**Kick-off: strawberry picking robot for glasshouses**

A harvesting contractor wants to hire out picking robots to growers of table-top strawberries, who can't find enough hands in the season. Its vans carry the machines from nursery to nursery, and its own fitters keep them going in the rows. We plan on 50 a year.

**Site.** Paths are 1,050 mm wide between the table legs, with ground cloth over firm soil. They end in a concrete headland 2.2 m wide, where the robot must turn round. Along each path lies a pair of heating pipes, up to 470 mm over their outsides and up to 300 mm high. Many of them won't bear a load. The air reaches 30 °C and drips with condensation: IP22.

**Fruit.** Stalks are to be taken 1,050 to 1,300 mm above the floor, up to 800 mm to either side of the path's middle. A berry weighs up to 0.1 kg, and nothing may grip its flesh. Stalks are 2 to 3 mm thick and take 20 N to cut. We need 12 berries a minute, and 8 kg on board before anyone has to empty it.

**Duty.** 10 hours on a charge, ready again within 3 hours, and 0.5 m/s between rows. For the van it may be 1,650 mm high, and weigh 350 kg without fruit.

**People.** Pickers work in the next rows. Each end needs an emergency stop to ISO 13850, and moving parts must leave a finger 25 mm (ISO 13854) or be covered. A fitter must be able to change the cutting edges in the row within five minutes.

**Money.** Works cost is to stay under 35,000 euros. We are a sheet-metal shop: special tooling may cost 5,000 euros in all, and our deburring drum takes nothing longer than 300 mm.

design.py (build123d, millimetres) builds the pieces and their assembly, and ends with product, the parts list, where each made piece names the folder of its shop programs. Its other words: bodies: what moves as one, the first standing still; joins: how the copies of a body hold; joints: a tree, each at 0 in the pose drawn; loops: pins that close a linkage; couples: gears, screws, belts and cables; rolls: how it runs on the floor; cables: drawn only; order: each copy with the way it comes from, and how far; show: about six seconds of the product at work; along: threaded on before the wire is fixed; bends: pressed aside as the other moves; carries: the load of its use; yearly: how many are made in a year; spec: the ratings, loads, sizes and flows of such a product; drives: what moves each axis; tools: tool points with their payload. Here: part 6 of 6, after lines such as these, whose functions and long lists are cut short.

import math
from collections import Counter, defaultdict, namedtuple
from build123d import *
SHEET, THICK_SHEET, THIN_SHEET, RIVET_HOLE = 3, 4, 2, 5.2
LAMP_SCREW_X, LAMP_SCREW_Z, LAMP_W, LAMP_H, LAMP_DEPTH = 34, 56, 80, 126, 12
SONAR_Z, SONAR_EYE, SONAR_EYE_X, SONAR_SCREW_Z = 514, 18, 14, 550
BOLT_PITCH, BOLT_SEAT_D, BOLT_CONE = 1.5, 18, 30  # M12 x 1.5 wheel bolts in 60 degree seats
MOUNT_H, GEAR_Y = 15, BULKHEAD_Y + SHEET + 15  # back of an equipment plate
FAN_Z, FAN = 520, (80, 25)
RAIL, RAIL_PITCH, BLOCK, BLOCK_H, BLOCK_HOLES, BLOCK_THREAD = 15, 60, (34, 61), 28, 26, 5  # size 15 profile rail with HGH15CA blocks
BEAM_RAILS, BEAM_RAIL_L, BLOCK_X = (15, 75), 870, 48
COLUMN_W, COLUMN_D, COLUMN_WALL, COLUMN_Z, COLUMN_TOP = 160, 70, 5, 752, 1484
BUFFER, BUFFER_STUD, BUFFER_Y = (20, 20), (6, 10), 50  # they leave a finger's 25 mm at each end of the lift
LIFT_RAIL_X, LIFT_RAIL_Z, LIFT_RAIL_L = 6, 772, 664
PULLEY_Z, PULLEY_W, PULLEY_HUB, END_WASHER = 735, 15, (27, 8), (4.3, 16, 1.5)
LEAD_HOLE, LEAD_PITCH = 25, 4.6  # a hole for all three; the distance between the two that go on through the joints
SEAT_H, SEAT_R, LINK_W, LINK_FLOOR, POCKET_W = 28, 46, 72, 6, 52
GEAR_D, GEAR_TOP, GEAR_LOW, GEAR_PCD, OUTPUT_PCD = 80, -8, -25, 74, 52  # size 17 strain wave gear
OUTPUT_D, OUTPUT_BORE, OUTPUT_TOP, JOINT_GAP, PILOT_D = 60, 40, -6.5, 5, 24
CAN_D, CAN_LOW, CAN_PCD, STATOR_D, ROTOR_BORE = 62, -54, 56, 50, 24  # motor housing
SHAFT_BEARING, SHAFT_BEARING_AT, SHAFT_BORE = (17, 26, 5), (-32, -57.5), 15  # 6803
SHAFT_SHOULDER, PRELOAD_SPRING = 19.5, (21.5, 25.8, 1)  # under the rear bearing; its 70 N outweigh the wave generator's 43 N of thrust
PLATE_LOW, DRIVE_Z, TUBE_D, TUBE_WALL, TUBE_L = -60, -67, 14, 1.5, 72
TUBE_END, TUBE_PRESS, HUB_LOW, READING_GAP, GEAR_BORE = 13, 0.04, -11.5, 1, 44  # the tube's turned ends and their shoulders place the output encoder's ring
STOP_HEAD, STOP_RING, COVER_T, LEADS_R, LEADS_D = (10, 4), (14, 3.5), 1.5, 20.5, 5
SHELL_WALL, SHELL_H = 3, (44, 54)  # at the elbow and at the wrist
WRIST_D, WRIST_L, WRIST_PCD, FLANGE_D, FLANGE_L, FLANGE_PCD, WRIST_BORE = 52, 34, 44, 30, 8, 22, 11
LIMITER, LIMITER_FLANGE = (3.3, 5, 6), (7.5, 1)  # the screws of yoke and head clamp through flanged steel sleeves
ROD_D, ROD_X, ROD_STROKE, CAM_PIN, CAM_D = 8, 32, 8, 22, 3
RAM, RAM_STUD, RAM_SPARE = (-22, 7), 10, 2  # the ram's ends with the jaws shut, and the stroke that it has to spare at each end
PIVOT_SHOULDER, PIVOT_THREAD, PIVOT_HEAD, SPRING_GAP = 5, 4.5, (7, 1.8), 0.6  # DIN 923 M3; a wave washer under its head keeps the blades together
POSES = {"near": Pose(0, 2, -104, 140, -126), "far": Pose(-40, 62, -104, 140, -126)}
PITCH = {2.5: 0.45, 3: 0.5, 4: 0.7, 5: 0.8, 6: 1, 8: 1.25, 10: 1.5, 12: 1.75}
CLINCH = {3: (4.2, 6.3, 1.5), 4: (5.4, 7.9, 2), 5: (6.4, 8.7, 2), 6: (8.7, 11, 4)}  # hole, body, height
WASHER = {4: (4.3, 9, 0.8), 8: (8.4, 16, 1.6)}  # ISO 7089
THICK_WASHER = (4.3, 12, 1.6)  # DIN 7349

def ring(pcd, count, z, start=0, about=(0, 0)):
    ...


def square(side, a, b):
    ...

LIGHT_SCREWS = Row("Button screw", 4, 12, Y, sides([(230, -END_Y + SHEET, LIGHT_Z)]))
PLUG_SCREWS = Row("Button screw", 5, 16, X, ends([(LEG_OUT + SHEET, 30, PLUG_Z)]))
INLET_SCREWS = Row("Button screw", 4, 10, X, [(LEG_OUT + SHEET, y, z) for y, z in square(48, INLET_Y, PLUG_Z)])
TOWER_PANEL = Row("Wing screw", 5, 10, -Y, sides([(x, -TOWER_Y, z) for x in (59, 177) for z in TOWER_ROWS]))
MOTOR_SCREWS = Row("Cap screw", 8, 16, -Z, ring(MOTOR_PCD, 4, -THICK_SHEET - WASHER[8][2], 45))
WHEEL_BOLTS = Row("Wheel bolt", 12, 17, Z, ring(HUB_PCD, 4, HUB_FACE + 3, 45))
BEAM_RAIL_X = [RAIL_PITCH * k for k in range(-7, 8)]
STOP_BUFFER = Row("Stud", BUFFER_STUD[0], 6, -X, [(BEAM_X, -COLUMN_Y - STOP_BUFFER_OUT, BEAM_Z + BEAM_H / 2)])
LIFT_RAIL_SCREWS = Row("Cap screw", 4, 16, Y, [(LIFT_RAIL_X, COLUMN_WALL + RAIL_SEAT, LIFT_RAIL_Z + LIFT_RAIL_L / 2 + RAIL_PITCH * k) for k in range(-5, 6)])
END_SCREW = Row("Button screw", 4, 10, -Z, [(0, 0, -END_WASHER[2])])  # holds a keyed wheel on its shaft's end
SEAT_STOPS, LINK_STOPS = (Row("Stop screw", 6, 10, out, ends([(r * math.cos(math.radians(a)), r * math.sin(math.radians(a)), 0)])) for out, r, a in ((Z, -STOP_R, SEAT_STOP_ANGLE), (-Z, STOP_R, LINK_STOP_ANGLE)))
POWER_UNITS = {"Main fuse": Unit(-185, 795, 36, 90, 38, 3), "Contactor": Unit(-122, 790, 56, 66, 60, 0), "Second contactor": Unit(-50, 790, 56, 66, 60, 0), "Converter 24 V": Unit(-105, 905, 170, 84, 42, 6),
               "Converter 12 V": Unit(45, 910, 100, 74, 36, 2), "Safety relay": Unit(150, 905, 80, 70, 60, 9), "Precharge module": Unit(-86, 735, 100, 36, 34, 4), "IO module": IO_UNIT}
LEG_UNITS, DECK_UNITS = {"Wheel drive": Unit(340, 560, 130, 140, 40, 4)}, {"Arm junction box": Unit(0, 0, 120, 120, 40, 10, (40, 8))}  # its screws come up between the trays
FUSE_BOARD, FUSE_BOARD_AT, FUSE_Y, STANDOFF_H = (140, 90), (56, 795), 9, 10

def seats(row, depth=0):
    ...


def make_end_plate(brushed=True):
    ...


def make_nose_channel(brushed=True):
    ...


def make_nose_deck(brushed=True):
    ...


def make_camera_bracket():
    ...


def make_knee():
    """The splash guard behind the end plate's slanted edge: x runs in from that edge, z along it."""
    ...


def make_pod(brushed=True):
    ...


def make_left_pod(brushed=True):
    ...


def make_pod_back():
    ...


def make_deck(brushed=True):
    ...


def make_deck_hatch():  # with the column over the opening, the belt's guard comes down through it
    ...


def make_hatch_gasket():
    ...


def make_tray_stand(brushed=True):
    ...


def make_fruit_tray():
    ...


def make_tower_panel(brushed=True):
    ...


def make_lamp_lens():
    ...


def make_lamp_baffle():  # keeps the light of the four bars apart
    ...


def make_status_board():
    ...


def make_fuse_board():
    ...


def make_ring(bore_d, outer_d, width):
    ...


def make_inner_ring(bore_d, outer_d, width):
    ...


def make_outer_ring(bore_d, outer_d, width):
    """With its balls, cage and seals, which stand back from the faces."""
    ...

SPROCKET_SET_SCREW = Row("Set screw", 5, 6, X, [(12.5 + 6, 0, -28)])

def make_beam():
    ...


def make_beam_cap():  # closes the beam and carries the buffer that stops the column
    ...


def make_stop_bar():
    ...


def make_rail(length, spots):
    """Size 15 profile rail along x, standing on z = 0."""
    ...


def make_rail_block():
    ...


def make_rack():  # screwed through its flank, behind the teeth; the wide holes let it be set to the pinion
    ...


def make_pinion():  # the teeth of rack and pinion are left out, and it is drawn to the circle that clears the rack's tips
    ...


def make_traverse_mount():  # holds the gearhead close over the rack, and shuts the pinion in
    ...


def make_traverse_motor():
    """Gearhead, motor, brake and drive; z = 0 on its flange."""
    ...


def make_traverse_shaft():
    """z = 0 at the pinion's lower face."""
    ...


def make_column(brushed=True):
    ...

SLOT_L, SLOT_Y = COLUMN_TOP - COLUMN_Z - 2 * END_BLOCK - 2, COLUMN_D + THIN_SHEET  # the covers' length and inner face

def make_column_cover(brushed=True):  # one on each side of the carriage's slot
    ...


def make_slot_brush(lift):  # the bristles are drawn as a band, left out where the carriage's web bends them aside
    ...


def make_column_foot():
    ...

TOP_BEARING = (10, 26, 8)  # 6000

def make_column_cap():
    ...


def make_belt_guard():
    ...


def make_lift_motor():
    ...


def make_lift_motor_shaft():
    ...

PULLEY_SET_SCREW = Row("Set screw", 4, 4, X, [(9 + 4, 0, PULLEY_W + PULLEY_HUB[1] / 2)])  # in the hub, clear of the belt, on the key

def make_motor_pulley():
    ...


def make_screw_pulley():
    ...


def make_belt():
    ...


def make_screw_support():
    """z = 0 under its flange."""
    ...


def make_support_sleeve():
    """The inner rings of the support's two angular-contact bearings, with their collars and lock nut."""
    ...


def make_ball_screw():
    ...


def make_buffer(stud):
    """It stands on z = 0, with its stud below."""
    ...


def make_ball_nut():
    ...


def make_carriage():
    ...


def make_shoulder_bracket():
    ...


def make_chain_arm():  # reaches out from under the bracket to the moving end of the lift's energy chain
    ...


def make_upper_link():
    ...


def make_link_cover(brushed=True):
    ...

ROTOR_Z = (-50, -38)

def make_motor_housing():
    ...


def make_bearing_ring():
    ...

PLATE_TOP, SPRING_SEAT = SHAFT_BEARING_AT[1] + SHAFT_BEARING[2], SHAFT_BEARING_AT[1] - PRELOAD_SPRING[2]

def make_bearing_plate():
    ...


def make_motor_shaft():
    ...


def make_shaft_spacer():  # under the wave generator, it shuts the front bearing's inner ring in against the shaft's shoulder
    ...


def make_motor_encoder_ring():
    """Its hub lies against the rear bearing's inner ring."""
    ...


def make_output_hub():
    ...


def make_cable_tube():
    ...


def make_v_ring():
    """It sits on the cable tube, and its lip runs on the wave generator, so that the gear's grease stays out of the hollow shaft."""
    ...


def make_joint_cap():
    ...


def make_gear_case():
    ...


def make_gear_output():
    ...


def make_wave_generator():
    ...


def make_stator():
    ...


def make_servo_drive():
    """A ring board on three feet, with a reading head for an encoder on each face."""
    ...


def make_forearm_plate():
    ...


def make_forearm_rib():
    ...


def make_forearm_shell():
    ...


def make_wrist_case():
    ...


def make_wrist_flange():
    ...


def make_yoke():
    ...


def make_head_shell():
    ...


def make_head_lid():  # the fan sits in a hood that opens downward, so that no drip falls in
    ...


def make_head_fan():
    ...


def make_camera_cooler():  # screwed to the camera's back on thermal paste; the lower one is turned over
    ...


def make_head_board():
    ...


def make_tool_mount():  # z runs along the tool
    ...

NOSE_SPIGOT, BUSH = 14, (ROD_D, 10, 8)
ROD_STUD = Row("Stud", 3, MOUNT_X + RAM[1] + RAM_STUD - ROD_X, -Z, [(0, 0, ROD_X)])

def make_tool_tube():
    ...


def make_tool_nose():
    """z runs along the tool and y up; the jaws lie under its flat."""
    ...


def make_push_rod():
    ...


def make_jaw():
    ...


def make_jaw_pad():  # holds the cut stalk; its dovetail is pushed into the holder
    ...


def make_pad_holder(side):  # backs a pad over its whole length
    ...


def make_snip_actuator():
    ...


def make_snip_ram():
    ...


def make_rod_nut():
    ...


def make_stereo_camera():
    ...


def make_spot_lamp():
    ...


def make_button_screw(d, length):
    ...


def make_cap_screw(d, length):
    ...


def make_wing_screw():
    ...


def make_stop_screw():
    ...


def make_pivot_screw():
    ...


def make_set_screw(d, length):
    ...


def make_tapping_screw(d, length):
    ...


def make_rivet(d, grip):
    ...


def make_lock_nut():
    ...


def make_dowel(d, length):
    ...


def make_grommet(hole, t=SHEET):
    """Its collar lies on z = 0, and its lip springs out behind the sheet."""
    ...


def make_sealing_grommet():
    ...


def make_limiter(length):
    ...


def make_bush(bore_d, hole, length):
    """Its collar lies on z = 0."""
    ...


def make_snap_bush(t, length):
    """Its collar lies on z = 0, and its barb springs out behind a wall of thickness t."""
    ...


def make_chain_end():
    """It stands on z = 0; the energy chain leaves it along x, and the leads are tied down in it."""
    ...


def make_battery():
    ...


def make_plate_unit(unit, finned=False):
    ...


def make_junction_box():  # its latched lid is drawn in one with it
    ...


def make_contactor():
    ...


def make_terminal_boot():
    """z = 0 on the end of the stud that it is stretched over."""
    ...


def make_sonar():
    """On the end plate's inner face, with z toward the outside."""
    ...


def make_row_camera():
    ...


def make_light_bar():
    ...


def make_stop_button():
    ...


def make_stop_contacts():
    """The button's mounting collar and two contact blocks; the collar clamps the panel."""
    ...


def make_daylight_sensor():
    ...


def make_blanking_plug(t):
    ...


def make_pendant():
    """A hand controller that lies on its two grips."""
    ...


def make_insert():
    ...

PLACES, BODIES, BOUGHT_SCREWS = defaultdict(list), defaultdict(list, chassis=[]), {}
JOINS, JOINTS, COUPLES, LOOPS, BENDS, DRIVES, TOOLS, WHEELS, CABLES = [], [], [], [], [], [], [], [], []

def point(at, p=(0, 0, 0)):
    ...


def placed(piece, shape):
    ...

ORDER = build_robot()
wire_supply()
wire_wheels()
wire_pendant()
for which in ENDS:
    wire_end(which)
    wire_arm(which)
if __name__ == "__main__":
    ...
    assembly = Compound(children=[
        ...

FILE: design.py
        *placed("Standoff", make_ring(3, CLINCH[3][0], STANDOFF_H)),  # Standoff
        *placed("Main fuse", make_plate_unit(POWER_UNITS["Main fuse"])),  # Main fuse
        *placed("Contactor", make_contactor()),  # Contactor
        *placed("Terminal boot", make_terminal_boot()),  # Terminal boot
        *placed("Converter 24 V", make_plate_unit(POWER_UNITS["Converter 24 V"], finned=True)),  # Converter 24 V
        *placed("Converter 12 V", make_plate_unit(POWER_UNITS["Converter 12 V"], finned=True)),  # Converter 12 V
        *placed("Safety relay", make_plate_unit(POWER_UNITS["Safety relay"])),  # Safety relay
        *placed("Precharge module", make_plate_unit(POWER_UNITS["Precharge module"])),  # Precharge module
        *placed("Fuse board", make_fuse_board()),  # Fuse board
        *placed("Blanking plug", make_blanking_plug(THIN_SHEET)),  # Blanking plug
        *placed("Deck", make_deck()),  # Deck
        *placed("Deck hatch", make_deck_hatch()),  # Deck hatch
        *placed("Hatch gasket", make_hatch_gasket()),  # Hatch gasket
        *placed("Wheel drive", make_plate_unit(LEG_UNITS["Wheel drive"], finned=True)),  # Wheel drive
        *placed("Arm junction box", make_junction_box()),  # Arm junction box
        *placed("Sealing grommet", make_sealing_grommet()),  # Sealing grommet
        *placed("Chain end", make_chain_end()),  # Chain end
        *placed("Tray stand", make_tray_stand()),  # Tray stand
        *placed("Fruit tray", make_fruit_tray()),  # Fruit tray
        *placed("Column", make_column()),  # Column
        *placed("Column grommet", make_grommet(LEAD_HOLE, COLUMN_WALL)),  # Column grommet
        *placed("Rail block", make_rail_block()),  # Rail block
        *placed("Thick washer", make_ring(*THICK_WASHER)),  # Thick washer
        *placed("Stop bar", make_stop_bar()),  # Stop bar
        *placed("Traverse motor", make_traverse_motor()),  # Traverse motor
        *placed("Traverse shaft", make_traverse_shaft()),  # Traverse shaft
        *placed("Pinion", make_pinion()),  # Pinion
        *placed("End washer", make_ring(*END_WASHER)),  # End washer
        *placed("Traverse mount", make_traverse_mount()),  # Traverse mount
        *placed("Lift rail", make_rail(LIFT_RAIL_L, [z - LIFT_RAIL_Z - LIFT_RAIL_L / 2 for _, _, z in LIFT_RAIL_SCREWS.points])),  # Lift rail
        *placed("Carriage", make_carriage()),  # Carriage
        *placed("Shoulder bracket", make_shoulder_bracket()),  # Shoulder bracket
        *placed("Ball nut", make_ball_nut()),  # Ball nut
        *placed("Ball screw", make_ball_screw()),  # Ball screw
        *placed("Column foot", make_column_foot()),  # Column foot
        *placed("Lift motor", make_lift_motor()),  # Lift motor
        *placed("Lift motor shaft", make_lift_motor_shaft()),  # Lift motor shaft
        *placed("Screw support", make_screw_support()),  # Screw support
        *placed("Support sleeve", make_support_sleeve()),  # Support sleeve
        *placed("Washer M4", make_ring(*WASHER[4])),  # Washer M4
        *placed("Lift buffer", make_buffer(BUFFER_STUD[1])),  # Lift buffer
        *placed("Motor pulley", make_motor_pulley()),  # Motor pulley
        *placed("Screw pulley", make_screw_pulley()),  # Screw pulley
        *placed("Lift belt", make_belt()),  # Lift belt
        *placed("Belt guard", make_belt_guard()),  # Belt guard
        *placed("Top bearing outer ring", make_outer_ring(*TOP_BEARING)),  # Top bearing outer ring
        *placed("Top bearing inner ring", make_inner_ring(*TOP_BEARING)),  # Top bearing inner ring
        *placed("Column cap", make_column_cap()),  # Column cap
        *placed("Column cover", make_column_cover()),  # Column cover
        *placed("Near slot brush", make_slot_brush(POSES["near"].lift)),  # Near slot brush
        *placed("Far slot brush", make_slot_brush(POSES["far"].lift)),  # Far slot brush
        *placed("Chain arm", make_chain_arm()),  # Chain arm
        *placed("Motor housing", make_motor_housing()),  # Motor housing
        *placed("Stator", make_stator()),  # Stator
        *placed("Motor shaft", make_motor_shaft()),  # Motor shaft
        *placed("Rotor", make_ring(ROTOR_BORE, 35.6, ROTOR_Z[1] - ROTOR_Z[0])),  # Rotor
        *placed("Shaft bearing outer ring", make_outer_ring(*SHAFT_BEARING)),  # Shaft bearing outer ring
        *placed("Shaft bearing inner ring", make_inner_ring(*SHAFT_BEARING)),  # Shaft bearing inner ring
        *placed("Bearing plate", make_bearing_plate()),  # Bearing plate
        *placed("Bearing ring", make_bearing_ring()),  # Bearing ring
        *placed("Shaft spacer", make_shaft_spacer()),  # Shaft spacer
        *placed("Preload spring", make_ring(*PRELOAD_SPRING)),  # Preload spring
        *placed("Lead sleeve", make_bush(3.4, LEADS_D, PLATE_TOP - PLATE_LOW)),  # Lead sleeve
        *placed("Motor encoder ring", make_motor_encoder_ring()),  # Motor encoder ring
        *placed("Servo drive", make_servo_drive()),  # Servo drive
        *placed("Gear case", make_gear_case()),  # Gear case
        *placed("Gear output", make_gear_output()),  # Gear output
        *placed("Wave generator", make_wave_generator()),  # Wave generator
        *placed("Output hub", make_output_hub()),  # Output hub
        *placed("Cable tube", make_cable_tube()),  # Cable tube
        *placed("V-ring", make_v_ring()),  # V-ring
        *placed("Output encoder ring", make_ring(TUBE_END, 24, 3)),  # Output encoder ring
        *placed("Cable bush", make_bush(6.4, 8, 4)),  # Cable bush
        *placed("Stop screw, thread lock", make_stop_screw()),  # Stop screw, thread lock
        *placed("Stop ring", make_ring(STOP_HEAD[0], *STOP_RING)),  # Stop ring
        *placed("Joint cap", make_joint_cap()),  # Joint cap
        *placed("Strain relief", make_snap_bush(2, 6)),  # Strain relief
        *placed("Upper link", make_upper_link()),  # Upper link
        *placed("Link grommet", make_snap_bush(LINK_FLOOR, LINK_FLOOR + 2)),  # Link grommet
        *placed("Link cover", make_link_cover()),  # Link cover
        *placed("Forearm plate", make_forearm_plate()),  # Forearm plate
        *placed("Forearm rib", make_forearm_rib()),  # Forearm rib
        *placed("Wrist actuator", make_wrist_case()),  # Wrist actuator
        *placed("Wrist flange", make_wrist_flange()),  # Wrist flange
        *placed("Yoke", make_yoke()),  # Yoke
        *placed("Compression limiter", make_limiter(LIMITER[2])),  # Compression limiter
        *placed("Short limiter", make_limiter(SHELL_WALL)),  # Short limiter
        *placed("Snip actuator", make_snip_actuator()),  # Snip actuator
        *placed("Snip ram", make_snip_ram()),  # Snip ram
        *placed("Tool mount", make_tool_mount()),  # Tool mount
        *placed("Push rod", make_push_rod()),  # Push rod
        *placed("Rod nut", make_rod_nut()),  # Rod nut
        *placed("Tool tube", make_tool_tube()),  # Tool tube
        *placed("Tool nose", make_tool_nose()),  # Tool nose
        *placed("Rod bush", make_ring(*BUSH)),  # Rod bush
        *placed("Head shell", make_head_shell()),  # Head shell
        *placed("Brass insert", make_insert()),  # Brass insert
        *placed("Spot lamp", make_spot_lamp()),  # Spot lamp
        *placed("Stereo camera", make_stereo_camera()),  # Stereo camera
        *placed("Camera cooler", make_camera_cooler()),  # Camera cooler
        *placed("Jaw", make_jaw()),  # Jaw
        *placed("Upper pad holder", make_pad_holder(1)),  # Upper pad holder
        *placed("Lower pad holder", make_pad_holder(-1)),  # Lower pad holder
        *placed("Jaw pad", make_jaw_pad()),  # Jaw pad
        *placed("Wave washer", make_ring(4.2, 7.5, SPRING_GAP)),  # Wave washer
        *placed("Pivot screw, thread lock", make_pivot_screw()),  # Pivot screw, thread lock
        *placed("Cam pin", make_dowel(CAM_D, ROD_D)),  # Cam pin
        *placed("Head lid", make_head_lid()),  # Head lid
        *placed("Head fan", make_head_fan()),  # Head fan
        *placed("Head board", make_head_board()),  # Head board
        *placed("Forearm shell", make_forearm_shell()),  # Forearm shell
        *placed("Beam", make_beam()),  # Beam
        *placed("Beam rail", make_rail(BEAM_RAIL_L, BEAM_RAIL_X)),  # Beam rail
        *placed("Rack", make_rack()),  # Rack
        *placed("Beam cap", make_beam_cap()),  # Beam cap
        *placed("Traverse buffer", make_buffer(STOP_BUFFER.length)),  # Traverse buffer
        *placed("End plate", make_end_plate()),  # End plate
        *placed("Nose channel", make_nose_channel()),  # Nose channel
        *placed("Nose deck", make_nose_deck()),  # Nose deck
        *placed("Camera bracket", make_camera_bracket()),  # Camera bracket
        *placed("Row camera", make_row_camera()),  # Row camera
        *placed("Light bar", make_light_bar()),  # Light bar
        *placed("Stop button", make_stop_button()),  # Stop button
        *placed("Stop contacts", make_stop_contacts()),  # Stop contacts
        *placed("Knee", make_knee()),  # Knee
        *placed("Sonar", make_sonar()),  # Sonar
        *placed("Lamp lens", make_lamp_lens()),  # Lamp lens
        *placed("Lamp baffle", make_lamp_baffle()),  # Lamp baffle
        *placed("Status board", make_status_board()),  # Status board
        *placed("Lock nut", make_lock_nut()),  # Lock nut
        *placed("Pod", make_pod()),  # Pod
        *placed("Left pod", make_left_pod()),  # Left pod
        *placed("Daylight sensor", make_daylight_sensor()),  # Daylight sensor
        *placed("Pod plug", make_blanking_plug(SHEET)),  # Pod plug
        *placed("Pod back", make_pod_back()),  # Pod back
        *placed("Tower panel", make_tower_panel()),  # Tower panel
        *placed("Wing screw, thread lock", make_wing_screw()),  # Wing screw, thread lock
        *placed("Battery", make_battery()),  # Battery
        *placed("Hand controller", make_pendant()),  # Hand controller
        *placed("Button screw M3x6, thread lock", make_button_screw(3, 6)),  # Button screw M3x6, thread lock
        *placed("Button screw M3x8, thread lock", make_button_screw(3, 8)),  # Button screw M3x8, thread lock
        *placed("Button screw M3x10", make_button_screw(3, 10)),  # Button screw M3x10
        *placed("Button screw M4x6, thread lock", make_button_screw(4, 6)),  # Button screw M4x6, thread lock
        *placed("Button screw M4x8, thread lock", make_button_screw(4, 8)),  # Button screw M4x8, thread lock
        *placed("Button screw M4x10, thread lock", make_button_screw(4, 10)),  # Button screw M4x10, thread lock
        *placed("Button screw M4x12, thread lock", make_button_screw(4, 12)),  # Button screw M4x12, thread lock
        *placed("Button screw M4x16", make_button_screw(4, 16)),  # Button screw M4x16
        *placed("Button screw M4x30", make_button_screw(4, 30)),  # Button screw M4x30
        *placed("Button screw M5x8, thread lock", make_button_screw(5, 8)),  # Button screw M5x8, thread lock
        *placed("Button screw M5x10, thread lock", make_button_screw(5, 10)),  # Button screw M5x10, thread lock
        *placed("Button screw M5x12, thread lock", make_button_screw(5, 12)),  # Button screw M5x12, thread lock

        *placed("Button screw M5x16", make_button_screw(5, 16)),  # Button screw M5x16
        *placed("Button screw M6x12, thread lock", make_button_screw(6, 12)),  # Button screw M6x12, thread lock
        *placed("Button screw M8x16, thread lock", make_button_screw(8, 16)),  # Button screw M8x16, thread lock
        *placed("Button screw M10x20, thread lock", make_button_screw(10, 20)),  # Button screw M10x20, thread lock
        *placed("Cap screw M2.5x10", make_cap_screw(2.5, 10)),  # Cap screw M2.5x10
        *placed("Cap screw M3x12", make_cap_screw(3, 12)),  # Cap screw M3x12
        *placed("Cap screw M3x14", make_cap_screw(3, 14)),  # Cap screw M3x14
        *placed("Cap screw M3x16", make_cap_screw(3, 16)),  # Cap screw M3x16
        *placed("Cap screw M3x20", make_cap_screw(3, 20)),  # Cap screw M3x20
        *placed("Cap screw M3x25", make_cap_screw(3, 25)),  # Cap screw M3x25
        *placed("Cap screw M3x30", make_cap_screw(3, 30)),  # Cap screw M3x30
        *placed("Cap screw M3x50", make_cap_screw(3, 50)),  # Cap screw M3x50
        *placed("Cap screw M4x10, thread lock", make_cap_screw(4, 10)),  # Cap screw M4x10, thread lock
        *placed("Cap screw M4x16", make_cap_screw(4, 16)),  # Cap screw M4x16
        *placed("Cap screw M4x20", make_cap_screw(4, 20)),  # Cap screw M4x20
        *placed("Cap screw M5x14, thread lock", make_cap_screw(5, 14)),  # Cap screw M5x14, thread lock
        *placed("Cap screw M5x20", make_cap_screw(5, 20)),  # Cap screw M5x20
        *placed("Cap screw M5x30", make_cap_screw(5, 30)),  # Cap screw M5x30
        *placed("Cap screw M6x20", make_cap_screw(6, 20)),  # Cap screw M6x20
        *placed("Cap screw M6x30", make_cap_screw(6, 30)),  # Cap screw M6x30
        *placed("Cap screw M8x14, thread lock", make_cap_screw(8, 14)),  # Cap screw M8x14, thread lock
        *placed("Cap screw M8x16, thread lock", make_cap_screw(8, 16)),  # Cap screw M8x16, thread lock
        *placed("Cap screw M8x90", make_cap_screw(8, 90)),  # Cap screw M8x90
        *placed("Rivet 5x6", make_rivet(5, 6)),  # Rivet 5x6
        *placed("Rivet 5x7", make_rivet(5, 7)),  # Rivet 5x7
        *placed("Rivet 5x8", make_rivet(5, 8)),  # Rivet 5x8
        *placed("Rivet 5x9", make_rivet(5, 9)),  # Rivet 5x9
        *placed("Set screw M4x4, thread lock", make_set_screw(4, 4)),  # Set screw M4x4, thread lock
        *placed("Set screw M5x6, thread lock", make_set_screw(5, 6)),  # Set screw M5x6, thread lock
        *placed("Tapping screw 2.2x6.5", make_tapping_screw(2.2, 6.5)),  # Tapping screw 2.2x6.5
        *placed("Tapping screw 2.9x8", make_tapping_screw(2.9, 8)),  # Tapping screw 2.9x8
        *placed("Tapping screw 2.9x13", make_tapping_screw(2.9, 13)),  # Tapping screw 2.9x13
        *placed("Tapping screw 2.9x16", make_tapping_screw(2.9, 16)),  # Tapping screw 2.9x16
    ])

# ---------------------------------------------------------------- the product

BLACK, PALE, NYLON = "#1c1c20 paint", "aluminium", "#232326 plastic"
ALLOY_SHEET, ALLOY_BAR, STEEL = "aluminium 5052-H32", "aluminium 6061-T6", "mild steel S235"


def made(material, finish, *names):
    return {name: {"folder": name.lower().replace(" ", "_"), "material": material, "finish": finish} for name in names}


def bought(name, finish, grams, material="steel", threads=(), **more):
    return {"bought": name, "finish": finish, "material": material, "grams": grams, **({"threads": list(threads)} if threads else {}), **more}


def tapped(d, spots, z0, z1):
    return [{"male": False, "d": d, "pitch": PITCH[d], "from": [p[0], p[1], z0], "to": [p[0], p[1], z1]} for p in spots]


def tapped_row(row, start, end):
    return [{"male": False, "d": row.d, "pitch": PITCH[row.d], "from": point(at, (0, 0, -start)), "to": point(at, (0, 0, -end))} for at in seats(row)]


def stud_thread(d, z0, z1, pitch=None):
    return [{"male": True, "d": d, "pitch": pitch or PITCH[d], "from": [0, 0, z0], "to": [0, 0, z1]}]


def electrical(name, finish, grams):
    return bought(name, finish, grams, "aluminium")


WHEEL_MOTOR = "flat outer-rotor servo gearmotor 48 V 400 W 3000 rpm, planetary gearbox 40:1, 46 N m rated, with encoder and spring brake with latching hand release"
LIFT_MOTOR = "servo motor 48 V 200 W, 60 mm flange, with drive, multi-turn absolute encoder and 1.3 N m brake"
TRAVERSE_MOTOR = "servo motor 48 V 100 W 3000 rpm with size 42 planetary gearhead 10:1 for 600 N radial load, drive, multi-turn absolute encoder and spring brake"
JOINT_MOTOR = "frameless brushless motor 48 V 100 W, 50 x 16"
STRAIN_WAVE = "strain wave gear size 17, 50:1, hollow, with crossed roller bearing and lip seal"
WRIST = "hollow-shaft servo actuator 48 V 30 W, reducer 50:1, with drive and absolute encoder"
SNIP_DRIVE = "linear actuator 12 V 5 W, lead screw, 12 mm stroke, 45 N, with position sensor and suppression"
BALL_SCREW = "ball screw 16 x 10 with flanged nut, ends machined for FK12, with key and end thread"
RACK_SET = "rack 17 x 17 drilled through its flank, and pinion with keyway, module 1.5, 20 teeth"
SUPPORT = "FK12 fixed support with two 7001 angular-contact bearings"
STOP = "emergency stop button 40 mm, two NC contacts"
GUIDE = "profile rail size 15"

PIECES = {
    **made(STEEL, BLACK, "Leg plate"),
    **made("structural steel S355", BLACK, "Chain case"),
    **made(ALLOY_SHEET, BLACK, "Fender", "Motor cover", "End plate", "Nose channel", "Nose deck", "Camera bracket", "Knee", "Pod", "Left pod", "Pod back", "Belly pan", "Plug plate", "Deck", "Tray stand", "Tower side", "Left tower side", "Tower tray",
           "Tower panel", "Tower roof", "Slot gutter", "Left slot gutter", "Bulkhead", "Tower spacer", "Deck hatch", "Beam cap", "Column cover", "Chain arm"),
    **made(ALLOY_SHEET, PALE, "Computer plate", "Power plate", "Link cover", "Forearm plate", "Camera cooler", "Runner"),
    **made("aluminium 6063-T6", PALE, "Beam"),
    **made("aluminium 6063-T6", BLACK, "Column"),
    **made(ALLOY_BAR, BLACK, "Column foot", "Column cap", "Traverse mount", "Shoulder bracket", "Upper link"),
    **made(ALLOY_BAR, PALE, "Leg post", "Cross member", "Stop bar", "Carriage", "Motor housing", "Bearing plate", "Output hub", "Forearm rib", "Tool mount"),
    **made("free-cutting steel 11SMnPb30", "zinc steel", "Case spacer", "Bearing spacer"),
    **made("steel C45", "zinc steel", "Bearing housing", "Axle", "Hub"),
    **made("stainless steel 303", "stainless steel", "Motor shaft", "Shaft spacer", "Tool nose", "Push rod"),
    **made("stainless steel 304", "stainless steel", "Bearing ring", "Cable tube", "Tool tube"),
    **made("stainless steel 420", "stainless steel", "Jaw"),
    **made("silicone", "#3a3a3a rubber", "Jaw pad"),
    **made("foam", "black rubber", "Roof gasket", "Hatch gasket"),
    **made("acetal (POM)", "black plastic", "Battery guide"),
    **made("PA12", NYLON, "Belt guard", "Upper pad holder", "Lower pad holder", "Joint cap", "Forearm shell", "Yoke", "Head shell", "Head lid", "Lamp baffle"),
    **made("acrylic", "#c9d2d8 plastic", "Lamp lens"),
    **made("HDPE", "#55585a plastic", "Fruit tray"),
    **made("FR4", "green plastic", "Status board", "Fuse board", "Head board"),
    "Tyre": bought("lug tyre 4.80/4.00-8 with tube", "#242424 rubber", 3200, "rubber"),
    "Rim": bought("steel rim 8 x 3.5, 4 on 101.6, centre hole 67, coned seats", "#dde4ea paint", 1900),
    "Wheel bolt, thread lock": bought("wheel bolt M12 x 1.5, 60 degree cone, class 10.9", "zinc steel", 42, threads=stud_thread(WHEEL_BOLTS.d, -2.5, -WHEEL_BOLTS.length, BOLT_PITCH)),
    "Wheel motor": bought(WHEEL_MOTOR, "dark grey paint", 4300, "aluminium", tapped(8, MOTOR_SCREWS.points, 0, 12)),
    "Wheel motor shaft": bought(WHEEL_MOTOR, "steel", 150),
    "Wheel sprocket": bought("sprocket 08B-1, 26 teeth, bore 30 with keyway", "blackened steel", 950),
    "Motor sprocket": bought("sprocket 08B-1, 13 teeth, bore 20 with keyway", "blackened steel", 210, threads=tapped_row(SPROCKET_SET_SCREW, 0, 5.7)),
    "Chain": bought("roller chain 08B-1, 72 links with its connecting link", "steel", 630),
    "Wheel bearing outer ring": bought("ball bearing 6206-2RS, 30 x 62 x 16", "steel", 150),
    "Wheel bearing inner ring": bought("ball bearing 6206-2RS, 30 x 62 x 16", "steel", 50),
    "Axle seal": bought("shaft seal 40 x 62 x 7", "black rubber", 20, "rubber NBR"),
    "Hub key": bought("parallel key DIN 6885 A 8 x 7 x 45", "steel", 19),
    "Sprocket key": bought("parallel key DIN 6885 B 8 x 7 x 28", "steel", 12),
    "Axle washer": bought("shaft end washer 10.5 x 40 x 4", "zinc steel", 36),
    "Beam rail": bought(f"{GUIDE}, {BEAM_RAIL_L} long", "steel", 1260),
    "Lift rail": bought(f"{GUIDE}, {LIFT_RAIL_L} long", "steel", 960),
    "Rail block": bought(f"ball block for {GUIDE}", "steel", 180, threads=tapped(4, square(BLOCK_HOLES, 0, 0), BLOCK_H, BLOCK_H - BLOCK_THREAD)),
    "Rack": bought(RACK_SET, "stainless steel", 1750),
    "Pinion": bought(RACK_SET, "stainless steel", 75),
    "End washer": bought("shaft end washer 4.3 x 16 x 1.5", "zinc steel", 2),
    "Traverse motor": bought(TRAVERSE_MOTOR, "black paint", 1250, "aluminium"),
    "Traverse shaft": bought(TRAVERSE_MOTOR, "steel", 65, threads=tapped(END_SCREW.d, [(0, 0)], 0.5, 10.5)),
    "Lift motor": bought(LIFT_MOTOR, "black paint", 1300, "aluminium"),
    "Lift motor shaft": bought(LIFT_MOTOR, "steel", 60),
    "Motor pulley": bought("timing pulley 5M, 20 teeth, with hub, bore 14 with keyway", "aluminium", 33, "aluminium", tapped_row(PULLEY_SET_SCREW, 0, 3.7)),
    "Screw pulley": bought("timing pulley 5M, 20 teeth, bore 10 with keyway", "aluminium", 28, "aluminium"),
    "Lift belt": bought("toothed belt 290-5M-9", "black rubber", 10, "rubber CR"),
    "Screw support": bought(SUPPORT, "blackened steel", 200),
    "Support sleeve": bought(SUPPORT, "steel", 55),
    "Ball screw": bought(BALL_SCREW, "steel", 1040, threads=tapped(END_SCREW.d, [(0, 0)], PULLEY_Z + 0.5, PULLEY_Z + 10.5)),
    "Ball nut": bought(BALL_SCREW, "steel", 200),
    "Top bearing outer ring": {"bought": "BEARING 6000"},
    "Top bearing inner ring": {"bought": "BEARING 6000"},
    "Lift buffer": bought("rubber buffer 20 x 20 with M6 stud", "black rubber", 12, "rubber NR", stud_thread(BUFFER_STUD[0], 0, -BUFFER_STUD[1])),
    "Traverse buffer": bought("rubber buffer 20 x 20 with M6 x 6 stud, thread lock", "black rubber", 11, "rubber NR", stud_thread(STOP_BUFFER.d, 0, -STOP_BUFFER.length)),
    **{f"{end.title()} slot brush": bought(f"self-adhesive flat strip brush, bristles 0.15 x 16, {SLOT_L} long", "black plastic", 18, "PA6", flexible=True) for end in POSES},
    "Thick washer": bought("washer DIN 7349 4.3 x 12 x 1.6", "zinc steel", 1.2),
    "Stator": bought(JOINT_MOTOR, "copper", 85),
    "Rotor": bought(JOINT_MOTOR, "steel", 45),
    "Shaft bearing outer ring": {"bought": "BEARING 6803"},
    "Shaft bearing inner ring": {"bought": "BEARING 6803"},
    "Preload spring": bought("wave washer for a 26 mm bearing, 21.5 x 25.8 x 0.3, 2.2 high when free, 70 N at 1", "blackened steel", 0.4, "spring steel"),  # drawn as the room that it fills
    "Gear case": bought(STRAIN_WAVE, "steel", 230),
    "Gear output": bought(STRAIN_WAVE, "steel", 160, threads=tapped(3, ring(OUTPUT_PCD, 6, 0, 30), OUTPUT_TOP, OUTPUT_TOP - 11)),
    "Wave generator": bought(STRAIN_WAVE, "steel", 40),
    "Motor encoder ring": bought("magnetic absolute encoder ring 17 x 28 on a steel hub", "dark grey plastic", 7),
    "Output encoder ring": bought("magnetic absolute encoder ring 13 x 24 on a steel hub", "dark grey plastic", 6),
    "Servo drive": bought("ring servo drive 48 V 10 A with CAN and two encoder heads", "green plastic", 28, "FR4"),
    "V-ring": bought("V-ring seal V-14A", "black rubber", 0.5, "rubber NBR"),
    "Stop screw, thread lock": bought("low-head cap screw DIN 7984 M6 x 10, class 10.9", "zinc steel", 4, threads=stud_thread(SEAT_STOPS.d, 0, -SEAT_STOPS.length)),
    "Stop ring": bought("polyurethane buffer ring 10 x 14 x 3.5, 90 Shore A", "black rubber", 0.3, "polyurethane"),
    "Pivot screw, thread lock": bought("shoulder screw DIN 923 M3 x 5, stainless", "stainless steel", 1.2, "stainless steel", stud_thread(3, -PIVOT_SHOULDER, -PIVOT_SHOULDER - PIVOT_THREAD)),
    "Wave washer": bought("stainless wave washer 4.2 x 7.5 x 0.15, 1.2 high when free, 15 N at 0.6", "stainless steel", 0.04, "stainless steel"),  # drawn as the room that it fills
    "Cam pin": bought("dowel pin ISO 8734 3 x 8, hardened stainless C1", "stainless steel", 0.4, "stainless steel"),
    "Wrist actuator": bought(WRIST, "black paint", 260, "aluminium", tapped(3, ring(WRIST_PCD, 4, 0, 45), 0, -7)),
    "Wrist flange": bought(WRIST, "steel", 60, threads=tapped(3, ring(FLANGE_PCD, 4, 0, 45), FLANGE_L, 0)),
    "Snip actuator": bought(SNIP_DRIVE, "black paint", 60, "aluminium", tapped(2.5, square(17, 0, 0), 0, -7)),
    "Snip ram": bought(SNIP_DRIVE, "steel", 5, threads=stud_thread(ROD_STUD.d, RAM[1], RAM[1] + RAM_STUD)),
    "Rod nut": {"bought": "ISO4032 M3"},
    "Rod bush": bought("polymer plain bush 8 x 10 x 8", "#d8d0a0 plastic", 0.3, "acetal (POM)"),
    "Stereo camera": bought("stereo camera module 12 V 2 W, 42 mm base", "black plastic", 18, "plastic"),
    "Head fan": bought("fan 30 x 10, 12 V 0.5 W, 6 m3/h, IP55", "black plastic", 8, "plastic"),
    "Spot lamp": bought("LED spot module 12 V 1 W, warm white, 20 mm", "#ffdca0 plastic", 5, "plastic"),
    "Brass insert": {"bought": "INSERT M3x6"},
    **{f"Clinch nut M{d}": {"bought": f"CLINCH M{d}"} for d in (4, 5, 6)},
    **{f"Washer M{d}": {"bought": f"ISO7089 M{d}"} for d in WASHER},
    "Compression limiter": bought("flanged, knurled compression limiter M3, 5 x 6", "zinc steel", 0.7),
    "Short limiter": bought("flanged, knurled compression limiter M3, 5 x 3", "zinc steel", 0.5),
    "Lock nut": {"bought": "ISO10511 M4"},
    "Standoff": {"bought": f"STANDOFF M3x{STANDOFF_H}"},
    "Small grommet": bought("grommet for a 20 mm hole", "black rubber", 2, "rubber EPDM"),
    "Case grommet": bought("grommet for a 20 mm hole in 4 mm plate", "black rubber", 2, "rubber EPDM"),
    "Blind grommet": bought("blind grommet for a 25 mm hole", "black rubber", 3, "rubber EPDM"),
    "Link grommet": bought("snap bush for a 14 mm hole in 6 mm plate, bore 11", "black plastic", 1, "PA6"),
    "Gutter grommet": bought("grommet for a 25 mm hole in 2 mm sheet", "black rubber", 3, "rubber EPDM"),
    "Terminal boot": bought("insulating boot for a 12 mm terminal", "black rubber", 1, "rubber EPDM"),
    "Cable bush": bought("ribbed cable bush for an 8 mm hole", "black plastic", 0.1, "PA6"),
    "Lead sleeve": bought("cable sleeve for a 5 mm hole", "black rubber", 0.1, "silicone"),
    "Strain relief": bought("snap-in strain relief bush for a 14 mm hole", "black plastic", 0.8, "PA6"),
    "Chain end": bought("end bracket for a 20 mm energy chain, with strain relief", "black plastic", 9, "PA6"),
    "Sealing grommet": bought("membrane grommet for a 25 mm hole, for three leads", "black rubber", 3, "rubber EPDM"),
    "Column grommet": bought("grommet for a 25 mm hole in 5 mm plate", "black rubber", 3, "rubber EPDM"),
    "Large grommet": bought("grommet for a 50 mm hole", "black rubber", 5, "rubber EPDM"),
    "Rubber mount": bought("rubber mount 20 x 15, M5 inserts", "black rubber", 14, "rubber NR", tapped(5, [(0, 0)], 0, 6.5) + tapped(5, [(0, 0)], MOUNT_H, MOUNT_H - 6.5)),
    "Battery": bought("lithium-ion battery 48 V 100 Ah, 19 inch 4U, with protection board, thermistors, precharge and isolator", "dark grey paint", 43000),
    "Battery plug": bought("blind-mate drawer connector 48 V 100 A, floating 2 mm, with two guide pins", "black plastic", 220, "plastic", tapped_row(PLUG_SCREWS, SHEET, 19)),
    "Charging socket": bought("charging socket 58 V 40 A with fuse, pilot contact and sealing cap", "black plastic", 150, "plastic", tapped_row(INLET_SCREWS, SHEET, 13)),
    "Computer": electrical("GPU computer 24 V 60 W, fanless", "dark grey paint", 2600),
    "Motion controller": electrical("real-time controller 24 V 5 W with two CAN ports, quick-stop input and inertial sensor", "#2f5d8a paint", 280),
    "Radio": electrical("Wi-Fi router with Ethernet switch 24 V 6 W, for an outside aerial", "grey paint", 220),
    "IO module": electrical("field I/O module and hub 24 V with fused outputs", "grey plastic", 200),
    "Main fuse": electrical("fuse block 58 V with an 80 A main fuse and a 10 A branch fuse", "black plastic", 110),
    "Contactor": electrical("DC contactor 100 A with mirror contact, coil 24 V with suppressor", "black plastic", 330),
    "Converter 24 V": electrical("DC-DC converter 48 to 24 V 240 W, fused", "aluminium", 750),
    "Converter 12 V": electrical("DC-DC converter 24 to 12 V 60 W, fused", "aluminium", 280),
    "Safety relay": electrical("two-channel safety relay 24 V with manual reset, feedback loop, two instant outputs and two 6 A outputs delayed 0.5 s", "yellow plastic", 280),
    "Precharge module": electrical("precharge module 48 V, 5 ohm 100 W, with its relay, fuse and voltage monitor", "aluminium", 180),
    "Wheel drive": electrical("dual servo drive 48 V 2 x 30 A with CAN and brake outputs", "dark grey paint", 800),
    "Arm junction box": electrical("sealed junction box with a single-pair Ethernet switch, and a 15 A, a 7.5 A and a 2 A fuse for each arm under a latched lid on its gasketed back", "grey plastic", 550),
    "Fan": bought("filter fan 80 x 25, 24 V 2 W", "black plastic", 90, "plastic", tapped(4, square(71.5, 0, 0), 0, FAN[1])),
    "Sonar": bought("ultrasonic range sensor 24 V, sealed", "dark grey plastic", 90, "plastic", tapped(5, [(s * LAMP_SCREW_X, SONAR_SCREW_Z - SONAR_Z) for s in (1, -1)], 0, -10)),
    "Row camera": bought("stereo depth camera 5 V 3 W, 90 mm", "dark grey paint", 75, "aluminium", tapped(3, [(22.5, 0), (-22.5, 0)], 0, 5.5)),
    "Light bar": bought("LED light bar 24 V 8 W in aluminium profile", "#ecebe6 plastic", 140, "aluminium", tapped(4, [(x, 0) for x, _, _ in LIGHT_SCREWS.points], 0, 6.5)),
    "Stop button": bought(STOP, "#c8202c plastic", 35, "plastic"),
    "Stop contacts": bought(STOP, "black plastic", 45, "plastic"),
    "Aerial": bought("whip aerial 2.4 GHz with bulkhead socket", "black plastic", 18, "plastic", stud_thread(6.35, 0, -10, 0.706)),
    "Aerial nut": bought("bulkhead nut 1/4-36", "brass", 1, "brass", [{"male": False, "d": 6.35, "pitch": 0.706, "from": [0, 0, 0], "to": [0, 0, 3]}]),
    "Blanking plug": bought("blanking plug 6.5 for 2 mm sheet", "black rubber", 1, "rubber EPDM"),
    "Pod plug": bought("blanking plug 6.5 for 3 mm sheet", "black rubber", 1, "rubber EPDM"),
    "Daylight sensor": bought("daylight sensor 24 V with diffuser ball and bulkhead stem, sealed", "#c9ccd0 plastic", 12, "plastic", stud_thread(6.35, 0, -10, 0.706)),
    "Wing screw, thread lock": bought("wing screw DIN 316 M5 x 10 with nylon patch, stainless", "stainless steel", 6, "stainless steel", stud_thread(TOWER_PANEL.d, 0, -TOWER_PANEL.length)),
    "Hand controller": bought("wired hand controller 5 V with reset key", "#18181a plastic", 260, "plastic"),
    **BOUGHT_SCREWS,
}


def both_arms(seconds, **goal):
    names = {"yaw": "wrist yaw", "pitch": "wrist pitch"}
    return {"move": {f"{end} {names.get(axis, axis)}": value - getattr(pose, axis, 0) for end, pose in POSES.items() for axis, value in goal.items()}, "seconds": seconds}


product = {
    "name": "Two-arm strawberry harvesting robot",
    "yearly": 50,
    "pieces": PIECES,
    "bodies": dict(BODIES),
    "joins": JOINS,
    "joints": JOINTS,  # each range is the axis's own; the controller also keeps an arm clear of its column, the beams, the trays and the other arm
    "couples": COUPLES,
    "loops": LOOPS,
    "bends": BENDS,
    "drives": DRIVES,
    "tools": TOOLS,
    "rolls": {"along": [0, 1, 0], "wheels": WHEELS},  # all four are driven, and it steers by running its two sides at different speeds
    # Rails, and what hangs on them:
    # 48 V, 80 A: battery, drawer plug, main fuse, two contactors in series, fuse board. From there 30 A to each dual wheel drive (two motors, their encoders and brakes,
    #   one hybrid cable each) and 30 A to the junction box. For each arm that has a column bus (2.5 mm2, fused at 15 A) to the lift and traverse drives with their brakes,
    #   and a joint bus (0.75 mm2 and 8.5 A plugs, fused at 7.5 A) from drive to drive through shoulder, elbow, wrist yaw and wrist pitch.
    # Precharge: the first contactor closes, the module fills the drives' 6 mF through 5 ohm (10 A, 0.1 s), and at 90 % passes the coil's current on to the second contactor.
    # Charging: 40 A from the fused socket to the drawer plug, 2.5 hours with the battery in place. Its pilot contact goes to the far I/O module, and stops all driving.
    # 24 V, 10 A: a converter on the main fuse's 10 A branch. It feeds the computer (and through it controller and radio), the safety relay and both I/O modules.
    #   Each I/O module serves its end: row camera, light bar, status board, two sonars and fan; the near one also the daylight sensor and the hand controller with its reset key.
    # 12 V, 5 A: a converter fed from the 24 V rail through the safety relay. Each arm's tool lead (fused at 2 A) takes it to the head board, which drives two lamps, two cameras, the fan and the snips' actuator.
    # Stop, category 1: both buttons, two channels each, on the safety relay. At once it drops the snips' 12 V and the controller's quick-stop input, and every drive brakes
    #   (an arm at full speed within 0.1 s and 10 degrees). After 0.5 s it drops both contactors, and the brakes of wheels, traverses and lifts close by their springs.
    #   The contactors' mirror contacts come back in their coil leads, so that a welded one bars the reset.
    # Data: controller to wheel drives and to the arms on two CAN buses. Each head's cameras have one twisted pair in the tool lead, unbroken to the switch in the junction box.
    # The arms' leads: column bus 2 x 2.5 mm2 and a CAN pair, 9 mm; joint bus 2 x 0.75 mm2 and a CAN pair, 5 mm; tool lead 2 x 0.25 mm2 and two pairs of 0.05 mm2, 3.8 mm.
    "cables": CABLES,  # the four thick ones are the energy chains, drawn round and without their links
    "order": ORDER,
    "carries": [{"on": ["Fruit tray-1", "Fruit tray-2"], "newtons": 80}],
    "show": [
        {"move": {"roll": 300}, "seconds": 1},
        {"light": True, "seconds": 0.1},
        both_arms(1, traverse=140, lift=360),
        both_arms(0.9, shoulder=-65, elbow=30, yaw=-55, pitch=-20, snips=ROD_STROKE),
        both_arms(0.6, traverse=300, lift=420),
        both_arms(0.3, snips=0),
        both_arms(1.1, traverse=140, shoulder=-104, elbow=140, yaw=-126),
        both_arms(0.9, traverse=-100, lift=30, pitch=60),
        both_arms(0.3, snips=ROD_STROKE),
    ],
    "spec": {"size": [910, 1678, COLUMN_TOP], "grams": 300000, "volts": 48, "watts": 350, "run_hours": 10, "ip": 22, "use": "vehicle"},
}
